I have just been with a contractor who builds power lines and mountain huts and pays for helicopter hours to move small loads. They want an electric heavy-lift cargo drone for slung loads, with a hook that weighs the load and lets it go. We see 1,000 a year.

- Payload is 150 kg on the hook. It must hover for five minutes with that on one charge.
- Ready to fly it may weigh 130 kg, so that four people can lift it.
- Packed, it must fit a van floor of 1.9 x 1.2 m, either way round, under 1.35 m. Two people must have it ready in five minutes, without tools.
- Anything swapped between trips weighs 18 kg at most and needs no tools.
- Their slings end in safety hooks that take bar up to 14 mm and need 30 mm of free height. Parked on level ground, the drone's own hook must hang at least 25 mm clear.
- Loads swing up to 25 degrees, fore and aft or sideways.
- The pilot must be able to drop the load within a second, at full weight or on a slack line, even if the main radio link is lost. A power failure must not drop it.
- If one motor stops, the drone may shed its load, but must land under control.
- It must sense obstacles around it and its height over ground, and show the pilot the view ahead.
- It works in rain and dust, from -10 to 40 °C. Pilots land hard: allow 3 g, empty.

Works cost should stay under 18,000 euros with batteries. We make cargo and spraying drones. Our shop has no extraction for cutting fibre composites, so such parts must arrive finished. Tooling has to pay for itself within two years.

# The design

**What 150 kg on a line asks for**

The load pulls 150 x 9.81 = 1,471 N. I let it swing 30 degrees, where its side pull is 1,471 x sin 30 = 736 N. My mass budget is 108 kg, but the pieces and cables add up to nearer 117, so I size lift for 267 kg. For gusts I want about 430 kg of thrust for ten seconds, which is 1,055 N at each of four pods. A 3 g landing puts 117 x 9.81 x 3 / 4 = 861 N on each leg.

**Eight rotors, but only four arms**

Four single rotors are the simplest layout, but one dead motor brings the aircraft down. Eight arms cure that. At 1.9 m between neighbours, though, eight rotors of 1,575 mm span about 6.5 m, with eight joints to fold. I stack two counter-turning rotors on each of four arms, which spans 4.35 m. If a motor stops, the load goes first. The partner then holds at most about 300 N, and its rated torque gives about 330 N.

**Torque is the tight number**

By blade calculation, eight rotors at the motors' rated 22 N m lift about 270 kg, so 267 kg takes 21.8 N m. An ideal disc would need 7.7 kW for each pod's 654 N, and the two shafts deliver 9.1 kW. That asks 84 % of the ideal, which is ambitious. A rotor 10 % smaller would need about 11 % more power, which would cut the hover from 5.9 minutes to 5.9 / 1.11 = 5.3, too close to the five asked for.

The motors drive directly: at about 2,000 rpm a gearbox could lighten them, but would add wear and service in eight places. One design serves above and below, on two 6005 bearings. Its peak torque is 38 N m. Vanes on the bell draw air through the base, and a thermistor in the windings makes the aircraft land before they reach 150 °C.

Each blade turns on a 10 mm shoulder screw held at both ends. At the peak of about 2,600 rpm its 0.26 kg, centred some 0.35 m out, pulls 0.26 x 272² x 0.35 = 6.7 kN. That bends the screw with about 25 N m, or 250 MPa, which grade 12.9 stands easily.

**Folding into a van**

Plug-in arms would pack smallest, but every trip would break four power contacts an arm, each carrying up to 180 A. I fold the arms about upright pins. The front arms swing back and the rear arms swing forward outside them. The hinges are rolled 2.6 and 3.5 degrees, so that the arms lie side by side. A fork on each front pod takes the rear tube, and springy TPU jaws on the rear pod snap over the front hinge.

The arms are carbon tube, 70 x 2 mm. At the rear clamp the peak moment is 1,055 N x 1.068 m = 1,130 N m, or 160 MPa. The tubes arrive ground, drilled and slotted.

At the rear fold the moment is 1,055 x 0.74 = 780 N m. Over the 55 mm between the fork's ears that makes 14 kN, so the walls are thick on the pin's side. The pin is 16 mm alloy steel. A hand lever draws a tongue behind a keeper, and disc springs hold it with 1,100 N. A hanging arm of about 11 kg asks some 650 N. A 3 g landing asks three times that, 1,950 N, which presses the springs almost flat and opens the joint by about 0.6 mm; a drop test must show that the latch bears it. Switches report all four latches before the motors can start.

**Frame, batteries and legs**

Box beams are bonded and screwed onto cast corner blocks, which clamp the arms. One 29 kg battery would break the 18 kg limit, so two packs of 14.6 kg drop into a tray under the frame. A cushioned bar with two thumb screws holds them. The tray hangs on two sheet walls that are weak fore and aft. A diagonal on each side takes 368 / sin 42° = 550 N there.

The legs are 40 x 2 mm aluminium tube, splayed both ways. A hard landing bends one with 200 N m at its socket's mouth, or 92 MPa.

**A hook that the load wants to open**

A plain pin under load has to be dragged out against friction. I let the load do the work. Two hardened pawls hold a round-headed tang, and the load pushes them apart. Rollers on a cam stand between their tails, 4 degrees past centre, so the hook stays shut without power. Each tail presses with about 500 N, so opening takes 2 x 500 N x 10 mm x sin 4° = 0.7 N m, or about 0.8 with friction. The servo is rated at 2 N m. Once over centre, the cam runs ahead of the servo's horn onto rubber.

The pawls rely wholly on that cam, and if it gave way the load would drop. Unhardened aluminium is too soft for that, so the cam is hardened steel like the pawls. Its roller pins are pressed in with 0.015 mm, which asks 200,000 x 0.015 / 5.5 = 545 MPa of the cam, less than half its yield. The holes are honed after hardening to hold that fit.

On a slack line, springs part the pawls and the tang falls out. Two crossed pins let the hook swing, a 5 kN cell weighs the load, and a 10 mm shackle takes the sling. The hook's controller has its own radio.

**Six hundred amperes**

Hover takes 36.5 kW at the shafts and about 41.5 kW from the packs, or 615 A at 67.5 V. Copper bars in a box under the nose share it out. Each motor controller has its own 150 A fuse and 16 mm² pair, run inside beams and tubes, with two slack turns at each fold. The controllers sit beside the pods in the rotors' wash.

Two converters give separate 12 V supplies. Nose radar, scanning radar, height radar and camera are bought, as are packs, blades, motor kits, servo and load cell.

**A thousand a year**

The cost aim decides the hinges. Milled from solid, an inner half starts as a block of nearly 8 kg, so hinges, corners and leg sockets are investment castings, machined at their joints, seats and holes. At 8,000 a year, motor bases, bells and controller cases should earn die-casting tools, which ask for draft and even walls. Clips, tees and boxes are moulded. The hood is vacuum formed. Tray floor and walls are laser-cut sheet, and beams and rails are sawn from stock.

**Building and servicing**

The beams go onto the corners, then the landing frame, tray and power box. Stubs are clamped in. Each arm is built aside with its motors, then pinned on. The avionics deck, hood and nose follow, then hook and packs. Once its rotor and fan cover are off and its leads undone, a motor comes off as a unit, because a key reaches its four screws between the bell's spokes. A controller unplugs from its arm once its screws and three motor leads are undone; the thermistor's plug is then reached from behind.

**Check against the brief**

- **Payload, 150 kg:** not shown on average, at 21.8 N m of the rated 22, and missed at the front pods as a continuous rating. The hook hangs 52 mm ahead of the rotors' middle, so they run at about 23 N m. That rests on the ambitious 84 %, so thrust and torque are to be tested first. The motor kit must then be one rated above the torque measured at the front pods' load, with base, bell and axle made to fit it and its added mass counted into torque and hover time.
- **Hover, five minutes:** 60 Ah / 615 A = 5.9 minutes to empty, so five minutes take 51 Ah. That leaves little reserve, and isn't shown for packs at -10 °C or in thin mountain air; to be tested. If they fall short, the packs need more capacity, within 18 kg each.
- **Mass, 130 kg:** 108 kg budgeted and about 117 summed. The stronger motors, the thicker castings and any larger packs or legs asked for here must stay within the 13 kg left, so it is to be summed again with them.
- **Van:** met, at about 1.71 x 1.04 m folded and 1.19 m high.
- **Five-minute set-up:** to be tested; no tools are needed.
- **Swapped items:** met, 14.6 kg and thumb screws.
- **Sling and ground:** met, with 10 mm bar, 33 mm of free height and 31 mm of clearance.
- **Swing:** met, 30 degrees.
- **Release:** the servo's travel takes 0.3 s. The full drop, and the slack-line case, are to be tested. So is the drop with the main link lost, which the hook controller's own radio is there for. Without power it stays shut.
- **Motor failure:** once the load is gone, about 330 N stands against 300, but on the same blade calculation, so the stronger motors must cover this too; control is to be tested.
- **Sensing:** met by the sensors fitted, a 360-degree radar, a height radar that reaches 60 m and a camera ahead; coverage is to be flown.
- **Rain, dust and heat:** to be tested. The windings are open to the air, and I can't yet rule out water in a controller, so its board is varnished, save at its contacts. If any gets in, the case's gaskets and grommets must change.
- **3 g landing:** the legs meet it when all four touch down together, at 92 MPa where their 6061-T6 yields at about 275. One leg that took it all would see 4 x 92 = 368 MPa and bend, though the aircraft would tip toward the others and ease it. So a landing on one leg, the sockets and the arms' latches need a drop test; if a leg yields, it needs a thicker or larger tube.
- **Fibre parts:** met; tubes and blades arrive finished, as circuit boards must.
- **Cost:** not costed, nor is the tooling's payback; both must be worked out before tools are ordered. Castings, one motor for eight places and sawn section serve it.

One weak spot remains. At peak thrust I expect small spots at the hinge bores and clamp ears to pass the casting's yield, and their fatigue life is untested. A crack there could bring the aircraft down, so both must be thickened until peak thrust leaves them under yield, and then pass a fatigue test; the added weight is to be worked out.

The model that follows doesn't yet have the stronger motors or the thicker castings. The castings hold up any flight, and the motors hold up its release for 150 kg.

design.py (build123d, millimetres) builds the pieces and their assembly, and ends with product, the parts list, where each made piece names the folder of its shop programs. Its other words: bodies: what moves as one, the first standing still; joins: how the copies of a body hold; joints: a tree, each at 0 in the pose drawn; stops: copies that meet at the end of a range; followers: pushed along until they touch; springs: their two ends; cables: drawn only; order: each copy with the way it comes from, and how far; show: about six seconds of the product at work; bends: pressed aside as the other moves; carries: the load of its use; yearly: how many are made in a year; spec: the ratings, loads, sizes and flows of such a product; drives: what moves each axis; tools: tool points with their payload; balances: it walks, flies, swims or balances. Part 1 of 6:

FILE: design.py
"""Heavy-lift cargo drone: four folding arms, eight coaxial rotors, and a weighing and release hook between two skids."""

import math
from collections import defaultdict
from functools import cache

from build123d import *


YEARLY = 1000
PAYLOAD_KG = 150
DRAFT, LEAST_DRAFT, CORE_DRAFT, CAST_WALL, MOULD_WALL, CAST_STOCK = 1, 0.6, 2, 2.2, 2.5, 0.5

# Arms. X runs along the arm from its node in the frame's corner: node (x, y, z), sweep from sideways, fold joint, rotor axis, roll of the hinge, fold angle,
# and how far the folded blades are turned from the neighbouring arm. The hinges are rolled so that the folded arms lie side by side, each in the other's cradle
FRONT_ARM = dict(node=(225, -210, 840), sweep=43, joint=355, pod=1000, roll=-2.6, fold=138.6, blades=14)
REAR_ARM = dict(node=(225, 205, 800), sweep=43, joint=420, pod=1160, roll=3.5, fold=127.4, blades=5)
TUBE_D, TUBE_WALL, BOND_GAP, LEAD_IN = 70, 2, 0.2, 1
STUB_START, SEAT_PLAY, DOWEL_PLAY = 16, 0.1, 0.05
DOWEL_D, DOWEL_L, ROOT_DOWEL, INNER_DOWEL, OUTER_DOWEL = 5, 6, 72, -130, 80  # they clock the tubes and back their bonds: from the node, and from the joint face
BAND_D, BAND_FROM, BAND_L, STUB_COLLAR = 86, 126, 28, (96, 26, 26, 112)  # the rear stubs have a square collar: width, corner, length, place

# Rotors. Each row: heading of the hub from its arm, and how far each blade stands off the hub's line
ROTOR_POSE = {
    "front right upper": (-87, -7, 7), "front right lower": (-87, -8, 8),
    "front left upper": (-87, 0, 0), "front left lower": (-87, 0, 0),
    "rear right upper": (-97, -8, 8), "rear right lower": (-97, -10, 10),
    "rear left upper": (-84, 0, 0), "rear left lower": (-90, 0, 0),
}
ROTOR_D = 1575
PIVOT_R, PIVOT_D = 45, 10
ROOT_W, ROOT_T, ROOT_L = 44, 14, 44
BLADE_L = ROTOR_D / 2 - PIVOT_R
# Blade sections: span, leading edge, chord, pitch angle, thickness, thickness of the edges. The trailing edge runs straight from the neck to a corner, and on to the tip
BLADE_NECK = [(ROOT_L, ROOT_W / 2, ROOT_W, 0, ROOT_T, ROOT_T), (62, 22, 46, 3, 14, 11), (80, 23, 61, 13, 14, 6), (110, 24, 95, 21, 13.5, 2.5), (145, 25, 136, 24, 13, 1.2)]
BLADE_WING = [(160, 25, 138, 23.5, 13, 1.2), (230, 25, 122, 18.5, 11.5, 1.2), (320, 24, 105, 13.5, 10, 1.2), (440, 22, 84, 9.5, 8, 1.2), (560, 19, 63, 7, 6.2, 1.2),
              (660, 16, 45, 5.5, 4.8, 1.2), (720, 13, 33, 5, 3.6, 1.2), (BLADE_L, 4, 14, 5, 2, 1.2)]
BLADE_CAMBER, BLADE_EDGE, BLADE_LEVEL = 0.035, 1.2, 0.1  # the sections are pitched about this part of their chord
WASHER_D, WASHER_T, BLADE_FOLD = 28, 1.5, 111

# Nose and hood: corners of their facets on the right side
NOSE_FACE_Y, NOSE_EDGE_Y, NOSE_RIM_Y, SHELL_WALL, SHELL_EDGE = -385, -290, -284, 2.5, 5
FACE_TOP, FACE_LOW = (101, NOSE_FACE_Y, 934), (101, NOSE_FACE_Y, 790)
BROW, BROW_END = (82, -362, 966), (214, -300, 973)
CHEEK_TOP, CHEEK_LOW, CHEEK_R, CHEEK_ANGLE = (216, -331, 934), (200, -340, 790), 500, 18  # a cheek leaves the face at this angle
SHOULDER, TEMPLE, JAW, JOWL = (218, NOSE_EDGE_Y, 974), (258, NOSE_EDGE_Y, 927), (236, NOSE_EDGE_Y, 787), (183, NOSE_EDGE_Y, 738)
JAW_LEAN, JAW_FLAT, JAW_R, UNDERSIDE = 28, 120, 375, (80, -360, 744)
LIP, LIP_RIM, LIP_ROOT = (68, -352, 729), (71, NOSE_EDGE_Y, 725), (82, NOSE_EDGE_Y, 740)
CROWN_FRONT, CROWN_TOP, CROWN_FOOT, CROWN_SIDE = (105, -303, 1028), (123, NOSE_EDGE_Y, 1029), (168, NOSE_EDGE_Y, 974), (164, -296, 974)
HOOD_RIM_Z, HOOD_BACK_Y, HOOD_TOP_BACK_Y, HOOD_CORNER, SEAM = 895, -122, -139, 30, 0.5
NOSE_WELLS, NOSE_WELL_D = [(90, -288, 1018), (200, -331, 885), (136, -353, 768)], 9  # where each screw's well ends on what holds it
RADAR_W, RADAR_H, RADAR_Z, RADAR_PROUD, RADAR_DEPTH = 128, 109, 868, 10, 38
CAMERA_W, CAMERA_TOP_W, CAMERA_H, CAMERA_Z, WINDOW_R = 58, 50, 46, 764, 6
SCANNER_D, SCANNER_Y, SCANNER_TOP, SCANNER_SCREW_R = 117, -215, 1192, 64
COLLAR_D, COLLAR_TOP_D, COLLAR_H = 146, 122, 24
ANTENNA_X, ANTENNA_Y, ANTENNA_D, ANTENNA_FOOT_D, ANTENNA_H = 196, -205, 48, 55, 101

# Cable ways. Grommets by their hole: bore, flange, length
WIRE_HOLE, CABLE_HOLE, LEAD_HOLE = 6, 8, 9
GROMMETS = {WIRE_HOLE: (3, 8, 8.5), CABLE_HOLE: (4, 11, 3), LEAD_HOLE: (6.4, 12, 8.5), 12: (10, 15, 5), 13: (9, 15, 3), 16: (12, 19, 3)}
LANE_R, LANE_ANGLES, LOOP_R, LOOP_TURNS, LOOP_X = 12, (-54, -126, 18, 162, 90), 25, 2, (-290, 84)  # through the fold hinge
CABLE_CLAMP_D, CABLE_CLAMP_T, CABLE_GRIP, GROMMET_GRIP = 67, 8, 0.5, 0.3  # rubber is drawn as it is when free

# Landing frame
HUB_X, HUB_Y, HUB_Z = 210, 185, 750  # middle of a corner block's underside
FLANGE_T = 5
LEG_SET = 1  # a leg stands off its flange's middle, away from the screws
LEG_X, LEG_Y = HUB_X + LEG_SET, HUB_Y + LEG_SET
SKID_D, SKID_WALL = 40, 2
SKID_BEND = 90
SPLAY = 15
RAKE = math.degrees(math.atan(math.sin(math.radians(SPLAY))))  # the legs lean along the diagonals, so that one socket fits all four
HUMP_H, HUMP_TOP, HUMP_FOOT = 93, 88, 158
LEG_GAP, LEG_BOLT = 14, 88  # down the leg from the flange
SKID_RISE = (HUB_Z - FLANGE_T - SKID_D / 2) / math.cos(math.radians(SPLAY))
SKID_X = LEG_X + SKID_RISE * math.sin(math.radians(SPLAY))

LEG_SOCKET, LEG_SOCKET_L, LEG_BOLT_GRIP, LEG_RIB, LEG_SLIT, FLANGE_W, FLANGE_BOLT = (50, 45.5), 125, 47.2, 5, 24, 66, 25
PINCH_AT, PINCH_LUG = (-28.5, 0, 117), (6, 9)
CROSS_D, CROSS_WALL, CROSS_GAP, CROSS_BOLT = 36, 2, 28, 48  # ends and bolts from the leg's axis
FRONT_TEE = dict(z=531, above=62, below=72, branch=135)
REAR_TEE = dict(z=250, above=45, below=55, branch=62)
TEE_D, TEE_BRANCH_D, TEE_LUG, TEE_BOLT_X = 49, 44, 9, -31
LAMP_W, LAMP_H, LAMP_T, LAMP_Z, LAMP_BOLT, LAMP_RIM = 74, 132, 22, 346, 29, 3
LEG_BAND_D, LEG_BAND_L, LEG_BAND_BOLT, LEG_BAND_LUG, FRONT_BANDS, REAR_BANDS = 47, 12, 28, (4, 4.5), (303,), (325, 170)  # down the leg from the flange

# Motor
BASE_D, BASE_FOOT_D, BASE_CONE, BASE_H, BASE_RIM, BASE_FLOOR, BASE_SEAT, BASE_LEDGE = 156, 120, 6, 15, 2.5, 2.2, 4, 8.5
BASE_VENTS, BASE_VENT_D, BASE_VENT_Z = 36, 4.5, 11.5
BASE_BOLT_R, BASE_PILOT_D, BASE_PILOT_H, BASE_BOSS_D = 33, 54, 2, 33
LEAD_D, LEAD_R, LEAD_ANGLES = 6, 66, (-112, -101, -90)
HEAT_LEAD_D, HEAT_ANGLE, HEAT_Y, HEAT_PLUG = 3, -122, 26.5, (-5, -41.5)  # the windings' thermistor: its lead in the base, in the controller's case and on its board
STATOR_D, STATOR_H, STATOR_BORE, STATOR_Z, SLOTS, COIL_END = 140, 34, 88, 24, 36, 6
SEAT_WALL, SEAT_SHOULDER, KEY_D, KEY_L = 2.4, 1.5, 3, 12
RING_D, RING_WALL, RING_Z, RING_TOP, POLES, AIR_GAP = 152, 2.5, 20, 69, 32, 0.5
BEARING_BORE, BEARING_D, BEARING_W, BEARING_RING = 25, 47, 12, 32  # 6005
BEARING_Z, AXLE_GRIP, BELL_GRIP, RING_BOND = (30, 72), 0.06, 0.02, 0.1  # the bell's seat is N7
AXLE_SEAT, AXLE_LEAD = 26, 2  # the press seat is a step over the journals, which pass the base's bore untouched
SKIRT_Z, SKIRT_BORE, RING_SCREW_Z, RING_ANGLES = 59, 137, 63.5, [22.5 + 45 * k for k in range(8)]  # the magnet ring is bonded and screwed on the bell's skirt
CLIP_GROOVE_D, CLIP_GROOVE_W, CLIP_T, AXLE_BORE, AXLE_HEAD_D, AXLE_HEAD_H, AXLE_TOP = 23.9, 1.3, 1.2, 20, 30, 3, 87.5  # DIN 471
BELL_Z, BELL_RIM_Z, BELL_TOP, BELL_HUB_D, BELL_BOSS_D, BELL_SHOULDER_D, BELL_SPOKES, SPOKE_W = 27, 74, 88, 54.5, 16, 42, 8, 5
FAN_D, FAN_Z, FAN_T, FAN_VANES, FAN_BOLT_R = 168, 84, 2, 28, 71
HUB_FLANGE_D, HUB_FLANGE_Z, HUB_ARM_Z, HUB_POST_D, HUB_POST_R, FORGE_DRAFT = 58, 93, 103, 20, 29.5, 3
PIVOT_L, PIVOT_SEAT = 25, 3  # the screw's shoulder stands in the hub, so that its thread takes no shear
PIVOT_SPRING_D, PIVOT_SPRING_H = 21, 1.6  # DIN 137 B 10 as fitted: it is 2.1 high when free, and 1 when flat
WAVE_T, WAVE_GAP = 0.5, 0.8  # the smaller DIN 137 washers are drawn flat, and pressed to this gap
CLAMP_Z = HUB_ARM_Z + ROOT_T + 2 * WASHER_T + PIVOT_SPRING_H
CLAMP_T, CLAMP_BOSS, PIVOT_GRIP = 6, 2.5, HUB_ARM_Z - PIVOT_SEAT + PIVOT_L - CLAMP_Z

# Pod, about the point where arm and rotor axis cross
POD_D, POD_HALF, POD_END, POD_SIDE, POD_WALL, POD_END_WALL, POD_RIB, POD_BOSS_D = 120, 68, 56, 57, 2, 8, 3, 12
COMB_H, COMB_LEAD = 17, 10  # the clip for the motor's leads
POD_PIN_X, POD_PIN_D, POD_PIN_HOLE = 9, 10, 10.1
POD_CLIP_R, CLIP_BOLT_Z, LEAD_PITCH, CRADLE_BOLTS = 58, 28, 16, (15, 40)
SADDLE_FROM, SADDLE_W, SADDLE_H, SADDLE_WALL, SADDLE_LAND = -250, 76, 90, 1.6, 7
ESC_L, ESC_W, ESC_H, ESC_FIN_H, ESC_FLOOR, ESC_LID = 155, 106, 26, 11, 2, 1
ESC_X, ESC_BOLTS, ESC_FEED_X, ESC_FEED = SADDLE_FROM + ESC_L / 2, (69, 41), -38, (44, 30)
ESC_BOARD, ESC_BOARD_BOLTS, ESC_BOARD_T, BOARD_T = (120, 90), (51, 40), 2, 1.6
PAD, PAD_X, PAD_T, PAD_GAP = (56, 80), 17, 2, 1.7  # the thermal pad under the bridge: free, and squeezed
GASKET_T, GASKET_GAP = 1.2, 1  # flat gaskets: free, and squeezed
FEED_PINS, FEED_PIN_D, FEED_PIN_L, FEED_PLUG = (-11, 11), 8, 14, (38, 22, 9)  # plus and minus of the blind-mate plug under each controller
DATA_PINS, DATA_PIN_D, FEED_DEPTH = [(0, y) for y in (-5, -2.5, 0, 2.5)], 1, 12  # CAN, throttle pulse and ground
FEED_FAN, DATA_TAIL_D, DATA_TAIL_Y = (20, 35), 4, -7  # plus and minus bend away from its back at these angles, past the other socket's
ESC_PHASE_X, ESC_LEAD_HOLE, PHASE_BLOCK = 53, 8.2, 11  # plated holes for the plug and the three screw terminals
FIN_PITCH, FIN_SLOT, ESC_FINS, FIN_DRAFT = 6, 4, 17, 2
TERMINAL_X, TERMINAL_W, TERMINAL_COVER, TERMINAL_BOLTS, TERMINAL_T = 56, 66, (32, 68), (11, 28), 3
SHROUD_X, SHROUD_W = -24, 32
GUARD_R, GUARD_T, GUARD_BACK, GUARD_TOP, GUARD_LOW, GUARD_EDGE, GUARD_CORNER = 80, 19, -60, 62, -66, 3.5, 6.5
GUARD_TURN, GUARD_CREASE, WING_ANGLE, FORK_AT, FORK_D, FORK_TIPS = 20, 90, 32, (130, 12), 71, (140, 156)  # the fork takes the folded rear arm's tube
CRADLE_T, CRADLE_ROOT, CRADLE_H, JAW_Y, JAW_MOUTH, JAW_TIP = 24, 50, 120, 130, 74, 154  # the jaws snap over the folded front arm's socket

# Fold hinge, from the middle of its joint face. Hand a has its pin on the +Y side
HINGE_L, HINGE_W, HINGE_H, HINGE_WALL, HINGE_BEVEL, HINGE_END_WALL, HINGE_RIB, HINGE_PANEL = 100, 100, 104, 2.5, 12, 9, 4, 1.5
FORK_WALL, HINGE_ROOF, HINGE_HAUNCH, HINGE_FUNNEL = 8, 4, 14, (38, 70, 30)  # walls that lead the fork's couple to the socket
EAR_RIB = (6, 6)  # behind the upper ear: its thickness, and its height at the far end
SOCKET_D, SOCKET_CONE, INNER_SOCKET_L, OUTER_SOCKET_L, CABLE_BORE = 78, (76, 83), 65, 100, 64
RING_COLLAR_D, RING_COLLAR_L, COLLAR_WALL, COLLAR_STEP_D, COLLAR_STEP_L, COLLAR_ROOM_W, COLLAR_ROOM_L = 116, 32, 3, 94, 6, 96, 24
KNUCKLE_WALL = 18  # the collar thickens toward the knuckle
STUB_STOP, TUBE_STOP = -94, 32
PIN_AT, PIN_D, BUSH_D, BUSH_L, BUSH_FLANGE, KNUCKLE_R, EAR_R, EAR_ROOM_D = (5, 70), 16, 18, 17, 1, 14, 15, 34
FORK_LOW, FORK_HIGH, FORK_TOP, FORK_FRAME, FORK_PAD = -39, 16, 29, (-64, -14, 76), (-30, -10, 54)  # the ears' faces; the frame behind them and the heel's pad: from, to, height
KNUCKLE_ZS = (FORK_LOW + BUSH_FLANGE + 0.1, FORK_HIGH - BUSH_FLANGE - 0.1)
LATCH_AT, LATCH_D, LATCH_TURN, LUG_R, LUG_X = (-30, 71), 10, 90, 12, (10, 22)
KEEPER_T, KEEPER_Z, KEEPER_RAMP, TONGUE_R, TONGUE_HUB_D = 8, 62.5, (1.5, 4), 18, 16.5
DRIVE_COLLAR, BOLT_LIFT = (16, 11), 0.4  # the lever turns the bolt by this collar
DISCS, DISC_T, DISC_H, DISC_WELL = 3, 1.1, 1.3, (20.6, 4.5)  # the screw presses each spring from 1.55 to this height, in a well of the lever
SENSOR_D, SENSOR_L, SENSOR_X, SENSOR_PROUD = 4, 18, -12, 0.5  # it sees the tongue behind the keeper
LEVER_R, LEVER_W, LEVER_GAP, LEVER_L, LEVER_TIP, LEVER_WALL = 18, 30, 0.1, 105, (-38, -29), 3

HUB_HALF, CORNER_WALL, CORNER_FLOOR, CORNER_FACE, CLAMP_END, CLAMP_HALF, CLAMP_WALL, CORNER_HALF_W = 33, 7, 4, 30, 92, 50, 7, 43
CORNER_HAUNCH, CORNER_LINTEL = 14, 8  # the radius in a block's corners; a rear block stands this far over its beams
EAR_T, EAR_Z, CLAMP_BOLTS, CLAMP_GAP = 14, 42.5, (42, 82), 1
CAP_EAR, CAP_SEAT = 10, 17  # from the parting to the back of the cap's ears, and to its screws' heads
CAP_CROWN, CAP_SHIFT = 4, 9  # the cap's wall where the nose's rim passes; its outside is centred behind the parting, so it thickens toward the ears
BEAM_W, BEAM_H, BEAM_WALL, BEAM_Z = 40, 80, 2, 770
BEAM_TOP = BEAM_Z + BEAM_H
TONGUE_L, TONGUE_WALL, TONGUE_LAND, TONGUE_BOLTS = 44, 2.5, (11, 8), (13, 33)
TONGUE_THROAT = (54, 10, 4)  # the cables' way at a tongue's root: height, corner radius, and where it starts to widen
TONGUE_GAP = 0.3  # a side: the glue line, in drawn box section whose inside holds 0.2
SHEET_T = 2
TRAY_X, TRAY_Z, RAIL_W, RAIL_H = 212, 453, 30, 40
TRAY_TOP = TRAY_Z + RAIL_H
CREST, CREST_T, CREST_HOLE_X = [(76, 0), (56, 9), (18, 18)], 6, 9  # the end rails' raised middle: corners of its right half
BAY_Y, WALL_T, WALL_TOP, WALL_BOLTS, WALL_BOLT_Z = HUB_Y - BEAM_W / 2, 3, 828, (-112, -40, 40, 112), 810
POST_X, POST_W, POST_D, POST_TOP = 166, 50, 22, 643
BRACE_W, BRACE_WALL, BRACE_X, BRACE_TOP_Y, BRACE_LEAN = 15, 2, 204, -98, 42  # a diagonal on each side of the tray
BRACE_PAD, BRACE_PAD_T, BRACE_PAD_AT = (32, 66), 6, (206, -115)
HOIST_T, HOIST_BEAM_H, HOIST_GAP = 10, 32, 30
PACK_X, PACK_W, PACK_FRONT, PACK_BACK = 96, 176, -96, 150
PACK_Z = TRAY_TOP + SHEET_T
PLUG_Y, PLUG_W, PLUG_L, PLUG_H, PLUG_BOLT = -98, 96, 72, 22, 39
CONTACT_H, CONTACT_FLOAT = 22, 1.2  # the pack's contacts float by more than its guides' play
CONTACT_X, CONTACT_Y, CONTACT_BLADE, DATA_CONTACT, CONTACT_GAP = 20, 20, (3, 20), (11, 7), 0.6
CONTACT_TOWER, CONTACT_SUNK = (56, 28), 8  # the aircraft's contacts lie this far down slots that no finger, screw or key enters
DIVIDER_W = 15
STOP_W, STOP_H, STOP_T, STOP_X, STOP_YS, PACK_PLAY = 11, 70, 8, 152, (-55, 110), 0.5
STRAP_Y, STRAP_W, RIVET_HEAD = 20, 20, 0.6
CUSHION_L, CUSHION_T, CUSHION_GAP = 80, 8, 5.5  # foam under the strap: free, and squeezed
FEED_D, PACK_LEAD_D, SIGNAL_D, DATA_D = 9, 12, 5, 6

# Power box under the nose, from the front wall's face
BOX_W, BOX_Z, BOX_TOP, BOX_DEPTH, BOX_WALL, BOX_RIBS, BOX_RIB_PITCH = 350, 645, 758, 54, 3, 9, 33
BOX_FRONT = -BAY_Y - BOX_DEPTH
BUS_L, BUS_W, BUS_T, BUS_Z, BUS_STAND, BUS_BOLT = 318, 20, 8, (661, 728), (13, 0), 40  # plus, minus
FEED_XS, FEED_YS, DATA_XS, DATA_Y, FLIGHT_Y = (60, 77, 94, 111), (-196, -180.5), (12, 31), -187, -196
FUSE_PITCH, FUSE_T, FUSE_W, LUG_T, LUG_L = 30, 1, 12, 2, 23
FUSE_POST, FUSE_POST_PROUD, FUSE_BOSS_D = (10, 15), 4, 16  # a brass post, across flats and long: each joint is clamped in metal alone
CONICAL_D, CONICAL_T = 14, 1.5  # DIN 6796 6, pressed flat
SINK_WINDOW_X, BUS_PAD, BUS_PAD_T = 78, (36, 12), 7  # pads lead the fuses' heat from the plus bar to the heat sink
PACK_LEAD_X, PACK_LUG_T, PACK_LUG_W, PACK_LUG_SET, PACK_BARREL = 146, 4, 24, 20, (14.5, 28)  # the barrel is set off from the screw
LID_GASKET_T, LID_GASKET_GAP, SPOUT_D, SPOUTS = 3, 2, 20, (9, 24)  # the foam gasket: free, and squeezed
SINK_W, SINK_L, SINK_H, SINK_BASE, SINK_FINS, SINK_PITCH, SINK_BOLT = 280, 92, 24, 3, 8, 20, 128
CONVERTER_W, CONVERTER_H, CONVERTER_D, CONVERTER_X, CONVERTER_Z, CONVERTER_BOLT = 104, 40, 44, 53, 576, 43  # main on the left, standby on the right
CONVERTER_LIP, FITTING, FITTING_X, FITTING_HOLES = (15, 20), (28, 48, 44), 123, [(0, 9), (0, -12)]  # beside them: a service socket on the left, a sounder on the right
STANDBY_AT = (21, -197)  # the flight computer's second lead goes straight up through box and beam
HUB_BOARD, HUB_BOARD_BOLTS, HUB_BOARD_Z, HUB_BOARD_STAND = (100, 76), (45, 33), 711, 14
CHIN_TOP, CHIN_LOW, CHIN_W, CHIN_LOW_W, CHIN_DEPTH, CHIN_WALL = 738, 697, 196, 130, 59, 3
CHIN_SEAM_X, CHIN_SEAM, CHIN_VENTS, CHIN_VENT_D, CHIN_VENT_PITCH = 40, (2, 1), 7, 4, 9
ALTIMETER, ALTIMETER_Y, ALTIMETER_Z = (84, 44, 22), -318, 728.5  # in the nose's lip, where its beam passes ahead of the front cross tube

DECK_Z = HUB_Z + 140
DECK_TOP = DECK_Z + SHEET_T
COMPUTER, COMPUTER_Y, COMPUTER_BOLTS, FLIGHT_BOARD, FLIGHT_BOARD_BOLTS = (146, 86, 26), SCANNER_Y, (67, 37), (116, 72), (45, 24)
DAMPER_D, DAMPER_H, DAMPER_STUD, COMPUTER_FLOOR = 14, 12, 10, 1.5
COMPUTER_Z = DECK_TOP + DAMPER_H + COMPUTER_FLOOR + GASKET_GAP
FLIGHT_INLET, FLIGHT_NOSE_PLUG = -27, (14, -16)  # on the board, whose y is the frame's -y
RADIO, RADIO_Y, PORT_Z = (90, 44, 24), -300, 9
TOWER_LEGS, TOWER_LEG_D, TOWER_FOOT = (90, 45), 15, 3
CARRIER_Y, CARRIER_T, CARRIER_W, CARRIER_BOLTS = NOSE_FACE_Y - RADAR_PROUD + RADAR_DEPTH, 3, 120, [(-30, -332), (30, -332)]
STAY_YS = (-294, -276)
WHIP_Y, WHIP_Z, WHIP_D, WHIP_L, WHIP_ELBOW = 95, 840, 10, 150, 32

# Hook
HOOK_Y = 0  # under the frame's middle
PITCH_PIN_Z, ROLL_PIN_Z, SWING = 479, 450, 30
LINK_W, LINK_L, EYE_T, EYE_R, LINK_ROOF = HOIST_GAP - 1, 40, 20, 12, 13.5
SWING_STOP, SWING_STOP_T, SWING_WINDOW, BUFFER_T = (64, 116), 5, (38, 100), 3
STEM_D, STEM_TOP, STEM_FOOT_D, STEM_FLATS, STOP_COLLAR_D, STOP_COLLAR_T, STOP_COLLAR_SEAT = 36, 437, 64, (33, 386), 56, 7, 32
CAN_D, CAN_WALL, CAN_TOP, CAN_LOW, LID_T, LID_SPIGOT = 126, 3, 364, 244, 6, 14
CELL_D, CELL_H, CELL_ROD_D, NECK_D, NECK_TOP = 50, 70, 24, 80, 242
CUP_D, CUP_WALL, CUP_TOP, CUP_LOW, CUP_FLOOR = 104, 4, 229, 136, 6
TANG_D, TANG_LOW, SHACKLE_Z, SHACKLE_LOW, SHACKLE_W, SHACKLE_WIRE = 30, 74, 117, 31, 62, 10

# Release, inside the cup. The tang's round head swivels on two pawls, which the load and their springs would open
TANG_HEAD_D, TANG_NECK_D, TANG_HEAD_Z, TANG_CONE, TANG_NOSE, TANG_DROP = 24, 17, 150, 10, (4, 11), 30
PAWL_AT, PAWL_W, PAWL_R, PAWL_TOE, PAWL_LOW, PAWL_TAIL_Z, PAWL_TAIL_T, PAWL_TOP, PAWL_TIP_R = (18.5, 161.5), 20, 6, 9, 144.5, 169, 7.5, 178, 1.5
PAWL_PIN_D, PAWL_PLAY = 6, 0.15  # the pawl is hardened after it is reamed
PAWL_SPRING_Z, PAWL_SPRING_X, PAWL_SPRING_D, PAWL_SPRING_WIRE, PAWL_SPRING_L, PAWL_SPRING_FREE = 172.5, 22.5, 6.4, 0.8, 12, 18
ROLLER_BORE, ROLLER_D, ROLLER_W, ROLLER_RING, ROLLER_R, ROLLER_Z = 6, 19, 6, 10.2, 10, 173  # 626
ROLLER_STUD, ROLLER_GRIP, ROLLER_HEAD = 5.5, 0.015, (9, 1.5)  # the cam's holes are honed after it is hardened
CAM_D, CAM_Z, CAM_H, CAM_ARM_L, CAM_ARM_W, PAST_CENTRE, RELEASE = 44, 179.5, 7.5, 45, 6, 4, 60
CAM_BUFFER, CAM_BUFFER_T, CAM_BUFFER_R, CAM_LUG = (14, 7), 8, 35, (43, 17)  # the cam's arm ends its run on rubber, which a lug of the block backs
HAND_SLOT = (58, 8)  # in the cup's back: with no power, a screwdriver swings the cam's arm through it
RELEASE_SENSORS = [(0, -12.6, 152), (25.5, -10.7, 174)]  # their faces: one sees the tang's head, the other a pawl's tail while that is shut
PAWL_BLOCK, PAWL_BLOCK_D, PAWL_BLOCK_TOP, PAWL_ROOM_L, MOUNT_T = (82, 40), 58, 183, 66, 3
HORN_L, HORN_W, HORN_T, HORN_HUB_D, HORN_PLAY, HORN_FREE = 34, 7, 4, 10, 0.05, 60  # the horn turns this far in the cam before it pushes it open
SERVO_TURN = HORN_FREE + RELEASE - 0.5  # it stops short, so that it never stalls on the buffer
SERVO_Z, SERVO_HOLES = CAM_Z + CAM_H + 12, [(x, y) for x in (-34.85, 14.65) for y in (-5, 5)]  # standard servo ears

# Hoist controller on the rear cross tube, about the tube's axis
HOIST_X, HOIST_L, HOIST_W, HOIST_H, HOIST_FLOOR, HOIST_LOW = 62, 156, 84, 46, 23, 46
HOIST_CLAMP_BOLTS, HOIST_LID_BOLTS, HOIST_BOARD, HOIST_BOARD_BOLTS = (62, 27), (72, 36), (96, 60), (43, 25)
DOME_X, DOME_L, DOME_H, HOIST_WHIP_X, SADDLE_XS = -26, 104, 30, 54, (122, -232)  # a cable guide on each cross tube
GUIDE_D, SADDLE_RING, SADDLE_HOOD, BRACKET_RING, BRACKET_FIN = 43, 22, (56, 26, 12), 26, [(-26, 20), (-26, 36), (0, 48), (18, 24), (18, 23), (0, 20)]

UP, DOWN = (Align.CENTER, Align.CENTER, Align.MIN), (Align.CENTER, Align.CENTER, Align.MAX)
X, Y, Z = Vector(1, 0, 0), Vector(0, 1, 0), Vector(0, 0, 1)
PITCH = {3: 0.5, 4: 0.7, 5: 0.8, 6: 1, 8: 1.25, 10: 1.5, 12: 1.75}
PLAIN_WASHER_T, LARGE_WASHER_D = 1.6, 18  # ISO 7089 and ISO 7093, M6
CLEARANCE = {3: 3.4, 4: 4.5, 5: 5.5, 6: 6.6, 8: 9, 10: 11, 12: 13}
CAP_HEADS = {3: 5.5, 4: 7, 5: 8.5, 6: 10, 8: 13, 10: 16}


def polar(radius, degrees):
    return radius * math.cos(math.radians(degrees)), radius * math.sin(math.radians(degrees))


def beside(point, radius, degrees):
    return tuple(a + b for a, b in zip(point, polar(radius, degrees)))


def slope(degrees):
    return math.tan(math.radians(degrees))


def corners(x, y):
    return [(x, y), (-x, y), (-x, -y), (x, -y)]


def half_section(*points):
    """The sketch of a turned shape, from (radius, z)."""
    with BuildSketch(Plane.XZ) as sketch:
        Polygon(*points, align=None)
    return sketch.sketch


def block(xs, ys, zs, mode=Mode.ADD):
    with Locations((min(xs), min(ys), min(zs))):
        Box(abs(xs[1] - xs[0]), abs(ys[1] - ys[0]), abs(zs[1] - zs[0]), align=Align.MIN, mode=mode)


def rod(at, along, d, length, mode=Mode.ADD):
    with Locations(Plane(at, z_dir=along)):
        Cylinder(d / 2, length, align=UP, mode=mode)


def hole(at, along, d, depth):
    rod(at, along, d, depth, Mode.SUBTRACT)


def boss(at, along, d, length, draft=DRAFT, mode=Mode.ADD):
    """A rod that narrows by its draft."""
    with Locations(Plane(at, z_dir=along)):
        Cone(d / 2, d / 2 - length * slope(draft), length, align=UP, mode=mode)


def cored(at, along, d, depth, draft=DRAFT):
    boss(at, along, d, depth, draft, Mode.SUBTRACT)


def pin_hole(at, along, d, depth):
    """Moulded by a pin with draft; d is its size half way down."""
    cored(at, along, d + depth * slope(LEAST_DRAFT), depth, LEAST_DRAFT)


def pad(at, along, size, radius, height, draft=DRAFT, mode=Mode.ADD):
    """A block with round corners that narrows by its draft. Its first size lies along X."""
    with BuildPart(mode=Mode.PRIVATE) as lump:
        with BuildSketch():
            RectangleRounded(*size, radius)
        extrude(amount=height, taper=draft)
    add(Plane(at, x_dir=X, z_dir=along) * lump.part, mode=mode)


def pocket(at, along, size, radius, depth, draft=DRAFT):
    pad(at, along, size, radius, depth, draft, Mode.SUBTRACT)


def tapped(at, along, size, depth):
    """A blind thread, with its core hole two pitches deeper."""
    hole(at, along, size, depth)
    hole(at, along, size - PITCH[size], depth + 2 * PITCH[size])


def lead_in(at, along, d, size=LEAD_IN):
    with Locations(Plane(at, z_dir=along)):
        Cone(d / 2 + size, d / 2, size, align=UP, mode=Mode.SUBTRACT)


def radial(radius, angle, z):
    return Plane((*polar(radius, angle), z), z_dir=Vector(*polar(1, angle)))


def round_hollows(sketch, radius):
    """Gives the inside corners of a sketch the radius that a cutter leaves."""
    face = sketch.sketch_local.face()
    probes = [Vector(*polar(0.2, a)) for a in range(5, 360, 15)]
    fillet([v for v in face.outer_wire().vertices() if sum(face.is_inside(Vector(v) + p) for p in probes) > 13], radius)


# ---------------------------------------------------------------- blades
def blade_point(row, along, side):
    """A point of a section, from the leading edge (0) to the trailing edge (1); side: 1 the back, -1 the face, 0 the middle line."""
    span, lead, chord, pitch, thick, edge = row
    half = edge / 2 + (thick - edge) * 1.3 * math.sqrt(along) * (1 - along)
    arch = BLADE_CAMBER * (thick - edge) / (thick - BLADE_EDGE) * 4 * along * (1 - along)
    high = chord * ((BLADE_LEVEL - along) * math.sin(math.radians(pitch)) + arch)
    return Vector(span, lead - chord * along * math.cos(math.radians(pitch)), high + side * half)


def blade_curve(row, side):
    stations = (0, 0.02, 0.08, 0.2, 0.4, 0.6, 0.8, 1)
    return Edge.make_spline([blade_point(row, s, side) for s in stations], parameters=[math.sqrt(s) for s in stations])


def blade_section(row):
    edges = [Edge.make_line(blade_point(row, end, 1), blade_point(row, end, -1)) for end in (0, 1)]
    return Face(Wire([blade_curve(row, 1), edges[1], blade_curve(row, -1), edges[0]]))


@cache
def make_blade_ccw():
    """Carbon skins and spar on a foam core. The root is solid laminate, and runs into the aerofoil without a step."""
    with BuildPart() as blade:
        with BuildSketch():
            Circle(ROOT_W / 2)
            Rectangle(ROOT_L, ROOT_W, align=(Align.MIN, Align.CENTER))
        extrude(amount=ROOT_T / 2, both=True)
        Hole((PIVOT_D + 0.1) / 2)
        for rows in (BLADE_NECK, [BLADE_NECK[-1], BLADE_WING[0]], BLADE_WING):
            loft([blade_section(row) for row in rows])
    return blade.part


def make_blade_cw():
    return mirror(make_blade_ccw(), Plane.XZ)


# ---------------------------------------------------------------- nose and hood
def across(point):
    return (-point[0], *point[1:])


def facets(inside, *triples):
    """Planes through three corners each, on the right and on the left, looking away from the point inside."""
    planes = []
    for triple in triples:
        for a, b, c in (map(Vector, triple), map(Vector, map(across, triple))):
            normal = (b - a).cross(c - a).normalized()
            normal *= math.copysign(1, normal.dot(a - Vector(inside)))
            if not any((normal - p.z_dir).length < 1e-6 for p in planes):
                planes.append(Plane(a, z_dir=normal))
    return planes


def faceted(planes, inset, ys, zs, curves=()):
    """What lies so far inside the facets, with rounded edges. curves: the axis, flat middle and radius of a curved facet."""
    with BuildPart() as lump:
        block((-400, 400), (ys[0] - 2 * SHELL_EDGE, ys[1] + 2 * SHELL_EDGE), (zs[0] - 2 * SHELL_EDGE, zs[1]))
        for plane in planes:
            split(bisect_by=plane.offset(-SHELL_EDGE), keep=Keep.BOTTOM)
        for plane, flat, radius in curves:
            with BuildSketch(plane.offset(-400)):
                SlotCenterToCenter(flat, 2 * (radius - SHELL_EDGE)) if flat else Circle(radius - SHELL_EDGE)
            extrude(amount=800, mode=Mode.INTERSECT)
        offset(amount=SHELL_EDGE - inset)
        block((-400, 400), ys, zs, Mode.INTERSECT)
    return lump.part


def skirt(*outline):
    """Facets that run back from the nose's widest edge to its rim, with draft."""
    return [(a, b, (a[0] - 0.5, a[1] - 10, a[2])) for a, b in zip(outline, outline[1:])]


NOSE_MIDDLE = (0, NOSE_RIM_Y, 860)
BROW_FACETS = facets(NOSE_MIDDLE, (FACE_TOP, across(FACE_TOP), BROW), (FACE_TOP, CHEEK_TOP, BROW_END))
CHEEK_AXIS = beside(FACE_TOP[:2], CHEEK_R, 90 + CHEEK_ANGLE)
CHEEKS = [(Plane((s * CHEEK_AXIS[0], CHEEK_AXIS[1], FACE_LOW[2]), x_dir=Y, z_dir=Z), 0, CHEEK_R) for s in (1, -1)]
JAW_CURVE = (Plane(Vector(0, *FACE_LOW[1:]) + Y.rotate(Axis.X, JAW_LEAN) * JAW_R, x_dir=X, z_dir=Z.rotate(Axis.X, JAW_LEAN)), JAW_FLAT, JAW_R)
FACE_FACETS = BROW_FACETS + facets(
    NOSE_MIDDLE, (FACE_TOP, across(FACE_TOP), FACE_LOW), (CHEEK_TOP, TEMPLE, CHEEK_LOW), (BROW, across(BROW), SHOULDER),
    (CHEEK_TOP, SHOULDER, TEMPLE), (UNDERSIDE, across(UNDERSIDE), JOWL), *skirt(SHOULDER, TEMPLE, JAW, JOWL))
CROWN_FACETS = BROW_FACETS + facets(
    (0, NOSE_RIM_Y, 980), (BROW, across(BROW), CROWN_FRONT), (BROW, CROWN_FRONT, CROWN_SIDE), (CROWN_FRONT, across(CROWN_FRONT), CROWN_TOP), (CROWN_SIDE, CROWN_FOOT, CROWN_TOP),
    *skirt(CROWN_TOP, CROWN_FOOT))
LIP_FACETS = facets((0, NOSE_RIM_Y, 750), (LIP, across(LIP), LIP_RIM), (LIP, LIP_RIM, LIP_ROOT))


@cache
def nose_body(inset, back=NOSE_RIM_Y):
    ys = (NOSE_FACE_Y - 10, back)
    with BuildPart() as body:
        add(faceted(FACE_FACETS, inset, ys, (700, 1050), [*CHEEKS, JAW_CURVE]))
        add(faceted(CROWN_FACETS, inset, ys, (955, 1050)))
        add(faceted(LIP_FACETS, inset, ys, (700, 755), [JAW_CURVE]))
    return body.part


NOSE_SCREWS = [Vector(s * x, y, z) for x, y, z in NOSE_WELLS for s in (1, -1)]


def nose_wells():
    with BuildPart() as wells:
        for at in NOSE_SCREWS:
            boss(at - Y * SHELL_WALL, -Y, NOSE_WELL_D, 40, -DRAFT)
    return wells.part


def camera_outline(play=0):
    with BuildSketch() as outline:
        Polygon((CAMERA_W / 2, -CAMERA_H / 2), (CAMERA_TOP_W / 2, CAMERA_H / 2), (-CAMERA_TOP_W / 2, CAMERA_H / 2), (-CAMERA_W / 2, -CAMERA_H / 2), align=None)
        fillet(outline.vertices(), WINDOW_R)
        if play:
            offset(amount=play)
    return outline.sketch


def make_nose():
    with BuildPart() as inside:
        add(nose_body(SHELL_WALL, NOSE_RIM_Y + 1))
        for at in NOSE_SCREWS:
            cored(at, -Y, NOSE_WELL_D + 4, 40, -DRAFT)
    with BuildPart() as nose:
        add(nose_body(0))
        add(inside.part, mode=Mode.SUBTRACT)
        add(nose_wells(), mode=Mode.SUBTRACT)
        with BuildSketch(Plane.XZ.offset(-NOSE_FACE_Y)):
            with Locations((0, RADAR_Z)):
                RectangleRounded(RADAR_W + 2, RADAR_H + 2, WINDOW_R + 1)
            with Locations((0, CAMERA_Z)):
                add(camera_outline(1))
        extrude(amount=-40, mode=Mode.SUBTRACT)
        with BuildSketch(Plane.XY.offset(ALTIMETER_Z)):  # a notch for the height radar
            with Locations((0, ALTIMETER_Y - ALTIMETER[1] / 2 - 1)):
                RectangleRounded(ALTIMETER[0] + 2, 2 * ALTIMETER[1], WINDOW_R + 1, align=(Align.CENTER, Align.MIN))
        extrude(amount=3 * SHELL_WALL, both=True, mode=Mode.SUBTRACT)
        for at in NOSE_SCREWS:
            hole(at, -Y, 5, SHELL_WALL)
    return nose.part


def behind(point, y):
    return (point[0], y, point[2])


HOOD_MIDDLE = (0, SCANNER_Y, 930)
HOOD_RIM = (TEMPLE[0] + 2, NOSE_RIM_Y, HOOD_RIM_Z)
HOOD_BACK = facets(HOOD_MIDDLE, (behind(HOOD_RIM, HOOD_BACK_Y), across(behind(HOOD_RIM, HOOD_BACK_Y)), behind(CROWN_TOP, HOOD_TOP_BACK_Y)))
HOOD_FACETS = HOOD_BACK + facets(
    HOOD_MIDDLE, (SHOULDER, across(SHOULDER), behind(SHOULDER, 0)), (SHOULDER, TEMPLE, behind(TEMPLE, 0)), (TEMPLE, HOOD_RIM, behind(HOOD_RIM, 0)),
    (behind(HOOD_RIM, HOOD_BACK_Y - HOOD_CORNER), (HOOD_RIM[0] - HOOD_CORNER, HOOD_BACK_Y, HOOD_RIM_Z), behind(SHOULDER, HOOD_BACK_Y - HOOD_CORNER)))  # rear corners
HOOD_CROWN_FACETS = HOOD_BACK + facets(HOOD_MIDDLE, (CROWN_TOP, across(CROWN_TOP), behind(CROWN_TOP, 0)), (CROWN_TOP, CROWN_FOOT, behind(CROWN_FOOT, 0)))
SCANNER_SCREWS = [(x, SCANNER_Y + y) for x, y in (polar(SCANNER_SCREW_R, 45 + 90 * k) for k in range(4))]
ANTENNA_STUD, ANTENNA_POST_D, COAX_HOLE_Z = 10, 18, 40  # the coax runs down the stud and the post, and out at its side


def hood_body(inset, front, low):
    with BuildPart() as body:
        add(faceted(HOOD_FACETS, inset, (front, 0), (low, 1050)))
        add(faceted(HOOD_CROWN_FACETS, inset, (front, 0), (955, 1050)))
    return body.part


def make_hood():
    with BuildPart() as hood:
        add(hood_body(0, NOSE_RIM_Y + SEAM, HOOD_RIM_Z))
        add(hood_body(SHELL_WALL, NOSE_RIM_Y - 1, HOOD_RIM_Z - 1), mode=Mode.SUBTRACT)
        for x, y in SCANNER_SCREWS:
            hole((x, y, CROWN_TOP[2]), -Z, CLEARANCE[4], 5)
        hole((0, SCANNER_Y, CROWN_TOP[2]), -Z, 2 * CABLE_HOLE, 5)
        for x in (ANTENNA_X, -ANTENNA_X):
            hole((x, ANTENNA_Y, SHOULDER[2]), -Z, CLEARANCE[ANTENNA_STUD], 5)
    return hood.part


# ---------------------------------------------------------------- skid
SKID_NORMAL = Vector(*polar(1, SPLAY)).rotate(Axis.X, 90)
SKID_PLACE = Plane((SKID_X, 0, SKID_D / 2), x_dir=Y, z_dir=SKID_NORMAL)  # of the right one
LEG_TOP, LEG_DOWN = Vector(LEG_X, -LEG_Y, HUB_Z - FLANGE_T), (-Z).rotate(Axis.X, -RAKE).rotate(Axis.Y, -SPLAY)  # every leg is drawn in the place of the front right one
LEG_PLACE = Plane(LEG_TOP, x_dir=LEG_DOWN.cross(Z).cross(LEG_DOWN), z_dir=LEG_DOWN)  # Z runs down the leg; X is the way it leans


def skid_corners():
    """The centre line of the skid's rear half in its own plane, from the leg's top to the bridge."""
    return [beside((LEG_Y, SKID_RISE), LEG_GAP, RAKE - 90), (LEG_Y + SKID_RISE * slope(RAKE), 0), (HUMP_FOOT, 0), (HUMP_TOP, HUMP_H)]


RAMP_ANGLE = math.degrees(math.atan2(HUMP_H, HUMP_FOOT - HUMP_TOP))

MITRE = Plane((HUMP_TOP, HUMP_H), z_dir=Vector(*polar(1, 180 - RAMP_ANGLE / 2)))
RAMP_END = beside((HUMP_TOP, HUMP_H), SKID_D / 2 * slope(RAMP_ANGLE / 2) + 1, 180 - RAMP_ANGLE)


def skid_section():
    with BuildSketch() as section:
        Circle(SKID_D / 2)
        Circle(SKID_D / 2 - SKID_WALL, mode=Mode.SUBTRACT)
    return section.sketch


@cache
def make_skid_a():
    """A leg with its foot. A bridge is welded between two of them."""
    start, end = (Vector(across(tuple(SKID_PLACE.to_local_coords(LEG_TOP + LEG_DOWN * LEG_BOLT + LEG_PLACE.y_dir * s * SKID_D)))) for s in (1, -1))
    with BuildPart() as skid:
        with BuildLine() as path:
            FilletPolyline(*skid_corners()[:-1], RAMP_END, radius=SKID_BEND)
        with BuildSketch(Plane(skid_corners()[0], z_dir=Vector(*polar(1, RAKE - 90)))):
            add(skid_section())
        sweep(path=path.wire())
        hole(MITRE.origin, MITRE.z_dir, 2 * SKID_D, SKID_D)
        hole(start, end - start, CLEARANCE[6], 2 * SKID_D)
    return skid.part


def make_skid_b():
    return mirror(make_skid_a(), Plane.YZ)


def make_skid_bridge():
    with BuildPart() as bridge:
        extrude(Plane.YZ * Pos(HUMP_H, 0) * skid_section(), HUMP_FOOT, both=True)
        split(bisect_by=MITRE)
        split(bisect_by=Plane(across(tuple(MITRE.origin)), z_dir=across(tuple(MITRE.z_dir))))
    return bridge.part


# ---------------------------------------------------------------- motor and hub
BASE_BOLTS = [polar(BASE_BOLT_R, 45 + 90 * k) for k in range(4)]
FAN_BOLTS = [polar(FAN_BOLT_R, 45 + 90 * k) for k in range(4)]
PIVOTS = [(PIVOT_R, 0), (-PIVOT_R, 0)]
SEAT_TOP = STATOR_Z + STATOR_H - 2
KEY_AT = (STATOR_BORE / 2, 0)
CLIP_Z = BEARING_Z[1] + BEARING_W


HUB_POSTS = [(0, HUB_POST_R), (0, -HUB_POST_R)]
BASE_LEADS = [polar(LEAD_R, angle) for angle in (*LEAD_ANGLES, HEAT_ANGLE)]


def base_section(stock):
    """stock: on the faces that are turned."""
    rim, seat, bore, pilot = BASE_D / 2, STATOR_BORE / 2 - 0.03, AXLE_SEAT / 2 - AXLE_GRIP / 2, BASE_PILOT_D / 2 - 0.2
    inside, face, lean = seat - SEAT_WALL, BEARING_Z[0] + stock, slope(DRAFT) * bool(stock)
    return half_section(
        (bore - stock, -BASE_PILOT_H - stock), (pilot - 0.5 + stock, -BASE_PILOT_H - stock), (pilot + stock, 0.5 - BASE_PILOT_H - stock), (pilot + stock, -stock),
        (BASE_FOOT_D / 2 + stock, -stock), (rim + stock, BASE_CONE - stock), (rim + stock - 10 * lean, BASE_H), (rim - BASE_RIM + 0.3, BASE_H), (rim - BASE_RIM, BASE_CONE + 1.7),
        (BASE_FOOT_D / 2, BASE_FLOOR), (seat + SEAT_SHOULDER + 0.4, BASE_FLOOR), (seat + SEAT_SHOULDER, STATOR_Z + stock), (seat + stock + 30 * lean, STATOR_Z + stock),
        (seat + stock, SEAT_TOP - 0.5 + stock), (seat - 0.5 + stock, SEAT_TOP + stock), (inside, SEAT_TOP + stock), (inside - 0.6, BASE_FLOOR),
        (BASE_BOSS_D / 2 + 0.5, BASE_FLOOR), (BASE_BOSS_D / 2, BEARING_Z[0] - 4), (BEARING_RING / 2 - 0.4, BEARING_Z[0] - 3), (BEARING_RING / 2 - 0.4 - 3 * slope(DRAFT), face),
        (bore - stock, face), *[(bore - stock - 24 * lean, BASE_CONE - stock)] * bool(stock))


def base_casting(stock=CAST_STOCK):
    with BuildPart() as base:
        revolve(base_section(stock))
        with BuildSketch(Plane.XY.offset(BASE_FLOOR)):
            with PolarLocations((BASE_BOSS_D + STATOR_BORE) / 4 - 1.5, 4):
                Rectangle((STATOR_BORE - BASE_BOSS_D) / 2, 2.6)
        extrude(amount=BEARING_Z[0] - 12, taper=DRAFT)
        for x, y in BASE_BOLTS:
            boss((x, y, BASE_FLOOR), Z, 13, BASE_SEAT - BASE_FLOOR, 10)
        with BuildPart(mode=Mode.PRIVATE) as ledge:  # for the leads' grommets
            revolve(half_section((LEAD_R - 7, BASE_FLOOR - 1), (LEAD_R - 6.5, BASE_LEDGE), (BASE_D / 2 - 1, BASE_LEDGE), (BASE_D / 2 - 1, BASE_CONE + 1), (BASE_FOOT_D / 2, BASE_FLOOR - 1)))
            for angle, turn in ((HEAT_ANGLE - 6, 90), (LEAD_ANGLES[-1] + 7, -90)):
                split(bisect_by=Plane((0, 0, 0), z_dir=Vector(*polar(1, angle + turn), -slope(5))))
        add(ledge.part)
    return base.part


def make_motor_base():
    with BuildPart() as base:
        add(base_casting(0))
        hole((*KEY_AT, SEAT_TOP), -Z, KEY_D + 0.1, KEY_L)
        for x, y in BASE_BOLTS:
            hole((x, y, BASE_SEAT), -Z, CLEARANCE[6], BASE_SEAT)
        for (x, y), d in zip(BASE_LEADS, (*[LEAD_HOLE] * 3, WIRE_HOLE)):
            hole((x, y, BASE_LEDGE), -Z, d, BASE_LEDGE)
        for k in range(BASE_VENTS):
            way = Vector(*polar(1, 360 / BASE_VENTS * k))
            hole(way * BASE_D / 2 + Z * BASE_VENT_Z, -way, BASE_VENT_D, BASE_RIM + 1)
    return base.part


def make_motor_axle():
    r, low, step, groove = BEARING_BORE / 2, -BASE_PILOT_H, BEARING_Z[0] - 0.5, CLIP_GROOVE_D / 2
    with BuildPart() as axle:
        revolve(half_section(
            (AXLE_BORE / 2, low - AXLE_HEAD_H), (AXLE_HEAD_D / 2, low - AXLE_HEAD_H), (AXLE_HEAD_D / 2, low), (AXLE_SEAT / 2, low),
            (AXLE_SEAT / 2, step - AXLE_LEAD), (r, step), (r, CLIP_Z), (groove, CLIP_Z), (groove, CLIP_Z + CLIP_GROOVE_W),
            (r, CLIP_Z + CLIP_GROOVE_W), (r, AXLE_TOP - 0.5), (r - 0.5, AXLE_TOP), (AXLE_BORE / 2, AXLE_TOP)))
    return axle.part


def make_stator():
    yoke, tips = STATOR_BORE / 2 + 6, STATOR_D / 2 - 2.5
    with BuildPart() as stator:
        revolve(half_section(
            (STATOR_BORE / 2, STATOR_Z), (yoke, STATOR_Z), (yoke, STATOR_Z - COIL_END), (tips, STATOR_Z - COIL_END),
            (tips, STATOR_Z), (STATOR_D / 2, STATOR_Z), (STATOR_D / 2, STATOR_Z + STATOR_H),
            (tips, STATOR_Z + STATOR_H), (tips, STATOR_Z + STATOR_H + COIL_END), (yoke, STATOR_Z + STATOR_H + COIL_END),
            (yoke, STATOR_Z + STATOR_H), (STATOR_BORE / 2, STATOR_Z + STATOR_H)))
        with BuildSketch():
            with PolarLocations(yoke - 1, SLOTS):
                Rectangle(STATOR_D / 2, 1.6, align=(Align.MIN, Align.CENTER))
            with Locations(KEY_AT):
                Circle(KEY_D / 2 + 0.05)
        extrude(amount=BELL_TOP, mode=Mode.SUBTRACT)
    return stator.part


def make_magnet_ring():
    inside = RING_D / 2 - RING_WALL
    with BuildPart() as ring:
        with BuildSketch(Plane.XY.offset(RING_Z)):
            Circle(RING_D / 2)
            Circle(inside, mode=Mode.SUBTRACT)
        extrude(amount=RING_TOP - RING_Z)
        with BuildSketch(Plane.XY.offset(STATOR_Z)):
            with PolarLocations(STATOR_D / 2 + AIR_GAP, POLES):
                Rectangle(inside - STATOR_D / 2, 11, align=(Align.MIN, Align.CENTER))
        extrude(amount=STATOR_H)
        for seat in (radial(RING_D / 2, angle, RING_SCREW_Z) for angle in RING_ANGLES):
            hole(seat.origin, -seat.z_dir, CLEARANCE[3], 2 * RING_WALL)
    return ring.part


def bell_casting(stock=CAST_STOCK):
    """stock: on the faces that are turned."""
    spigot, seat, hub = RING_D / 2 - RING_WALL - RING_BOND / 2 + stock, BEARING_D / 2 - BELL_GRIP / 2 - stock, BELL_HUB_D / 2
    top, low, lean = BELL_TOP + stock, RING_TOP - stock, slope(DRAFT) * bool(stock)
    with BuildPart() as bell:
        revolve(half_section((BELL_SHOULDER_D / 2, BELL_Z), (hub - 0.7, BELL_Z), (hub, RING_TOP), (hub - 0.3, top), (seat + 0.5, top),
                             (seat, top - 0.5), (seat - 40 * lean, BEARING_Z[0] + stock), (BELL_SHOULDER_D / 2 + 0.1, BEARING_Z[0] + stock)))
        revolve(half_section((SKIRT_BORE / 2, RING_TOP), (SKIRT_BORE / 2 + 0.2, SKIRT_Z), (spigot - 0.5, SKIRT_Z), (spigot, SKIRT_Z + 0.5), (spigot + 10 * lean, low),
                             (RING_D / 2 + stock, low), (RING_D / 2 + stock - 10 * lean, BELL_RIM_Z), (SKIRT_BORE / 2 + 0.1, BELL_RIM_Z)))
        with BuildPart(mode=Mode.PRIVATE) as spokes:
            with BuildSketch(Plane.XY.offset(RING_TOP)):
                with PolarLocations((BELL_HUB_D + SKIRT_BORE) / 4, BELL_SPOKES):
                    Rectangle((SKIRT_BORE - BELL_HUB_D) / 2 + 2.4, SPOKE_W)
            extrude(amount=FAN_Z - RING_TOP, taper=CORE_DRAFT)
            revolve(half_section((0, RING_TOP), (RING_D / 2, RING_TOP), (RING_D / 2, BELL_RIM_Z), (FAN_BOLT_R - 8, BELL_RIM_Z), (0, FAN_Z + 5)), mode=Mode.INTERSECT)
        add(spokes.part)
        for x, y in HUB_POSTS:
            with BuildPart(mode=Mode.PRIVATE) as post:
                boss((x, y, RING_TOP), Z, BELL_BOSS_D, top - RING_TOP)
                hole((0, 0, 0), Z, BELL_HUB_D - 4, top)
            add(post.part)
            cored((x, y, top), -Z, 6, top - RING_TOP)
    return bell.part


def make_motor_bell():
    """A key reaches the base's screws between its spokes, so that the motor goes on and comes off as a unit."""
    with BuildPart() as bell:
        add(bell_casting(0))
        for x, y in HUB_POSTS:
            hole((x, y, BELL_TOP), -Z, 8, BELL_TOP - RING_TOP)
        for x, y in FAN_BOLTS:
            tapped((x, y, BELL_RIM_Z), -Z, 3, 9)
        for place in (radial(RING_D / 2 - RING_WALL, angle, RING_SCREW_Z) for angle in RING_ANGLES):
            hole(place.origin, -place.z_dir, 3, (RING_D - SKIRT_BORE) / 2 - 2)
    return bell.part


def ring(inside, outside, height):
    with BuildPart() as part:
        Cylinder(outside / 2, height, align=UP)
        Hole(inside / 2)
    return part.part


SPACER_L = BEARING_Z[1] - BEARING_Z[0] - BEARING_W


def make_bearing_spacer():
    return ring(BELL_SHOULDER_D, BEARING_D - 0.2, SPACER_L)


def make_inner_spacer():
    """Passes the press's force from one inner ring to the other, and not through the balls."""
    return ring(BEARING_BORE + 0.2, BEARING_RING - 2.5, SPACER_L)


def make_circlip():
    inner = CLIP_GROOVE_D / 2
    with BuildPart() as clip:
        with BuildSketch():
            with Locations((0, 0.6)):
                Circle(inner + 2.4)
            with Locations((0, -inner - 1.5)):
                Rectangle(12.2, 5)
            Circle(inner, mode=Mode.SUBTRACT)
            Rectangle(4.2, 2 * inner, align=(Align.CENTER, Align.MAX), mode=Mode.SUBTRACT)
        extrude(amount=CLIP_T)
    return clip.part


def make_fan_cover():
    """A disc on a ring of vanes, which pumps air through the motor."""
    with BuildPart() as cover:
        with BuildSketch(Plane.XY.offset(FAN_Z)):
            Circle(FAN_D / 2)
            Circle(BELL_HUB_D / 2 + 0.5, mode=Mode.SUBTRACT)
            with Locations(HUB_POSTS):
                Circle(BELL_BOSS_D / 2 + 0.5, mode=Mode.SUBTRACT)
        extrude(amount=FAN_T)
        with BuildSketch(-Plane.XY.offset(FAN_Z)):
            for k in range(FAN_VANES):
                with Locations(Rot(0, 0, 45 + 360 / FAN_VANES * k)):
                    with Locations((FAN_BOLT_R + 2, 0) if k % 7 else (FAN_BOLT_R, 0)):
                        Rectangle(14, 2.8) if k % 7 else Circle(4.2)
        extrude(amount=FAN_Z - BELL_RIM_Z, taper=DRAFT)
        with BuildSketch(Plane.XY.offset(BELL_RIM_Z)):
            with Locations(FAN_BOLTS):
                Circle(1.85)
        extrude(amount=FAN_Z + FAN_T - BELL_RIM_Z, taper=DRAFT, mode=Mode.SUBTRACT)
    return cover.part


def hub_forging(stock=1):
    with BuildPart() as hub:
        with BuildSketch(Plane.XY.offset(BELL_TOP - 1)) as flange:
            Circle(HUB_FLANGE_D / 2)
            SlotCenterToCenter(2 * PIVOT_R, WASHER_D)
            SlotCenterToCenter(2 * HUB_POST_R, HUB_POST_D + 2, rotation=90)
            round_hollows(flange, 3)
        extrude(amount=HUB_FLANGE_Z - BELL_TOP + 1, taper=FORGE_DRAFT)
        for places, d, top in ((PIVOTS, WASHER_D - 2, HUB_ARM_Z), (HUB_POSTS, HUB_POST_D, CLAMP_Z)):
            for x, y in places:
                boss((x, y, HUB_FLANGE_Z), Z, d, top + stock - HUB_FLANGE_Z, FORGE_DRAFT)
        boss((0, 0, BELL_TOP - 1), -Z, BEARING_D + 2, BELL_TOP - CLIP_Z, FORGE_DRAFT)
    return hub.part


def make_rotor_hub():
    """Its spigot locates it in the bell and clamps the bearings' outer rings; its posts carry the clamp plate and stop the blades."""
    with BuildPart() as hub:
        add(hub_forging(0))
        split(bisect_by=Plane.XY.offset(BELL_TOP))
        rod((0, 0, CLIP_Z), Z, BEARING_D - BELL_GRIP - 0.1, BELL_TOP - CLIP_Z)
        hole((0, 0, CLIP_Z), Z, BELL_SHOULDER_D - 1, AXLE_TOP + 1.5 - CLIP_Z)
        for x, y in HUB_POSTS:
            hole((x, y, CLAMP_Z), -Z, CLEARANCE[8], CLAMP_Z - BELL_TOP)
        for x, y in PIVOTS:
            hole((x, y, HUB_ARM_Z), -Z, 8, HUB_ARM_Z - BELL_TOP)
            hole((x, y, HUB_ARM_Z), -Z, PIVOT_D, PIVOT_SEAT)
            lead_in((x, y, HUB_ARM_Z), -Z, PIVOT_D, 0.5)
    return hub.part


SUNK_HEAD, PIVOT_WELL = 18, 16.5  # ISO 10642 M8, and the head of ISO 7379 10


def clamp_forging():
    with BuildPart() as clamp:
        with BuildSketch(Plane.XY.offset(-1)) as plan:
            SlotCenterToCenter(2 * PIVOT_R, WASHER_D)
            SlotCenterToCenter(2 * HUB_POST_R, HUB_POST_D + 3, rotation=90)
            round_hollows(plan, 14)
        extrude(amount=CLAMP_T + 1, taper=FORGE_DRAFT)
        for x, y in PIVOTS:
            boss((x, y, CLAMP_T), Z, WASHER_D - 2, CLAMP_BOSS, 30)
        cored((0, 0, CLAMP_T), -Z, 24, CLAMP_T - 2, 30)
    return clamp.part
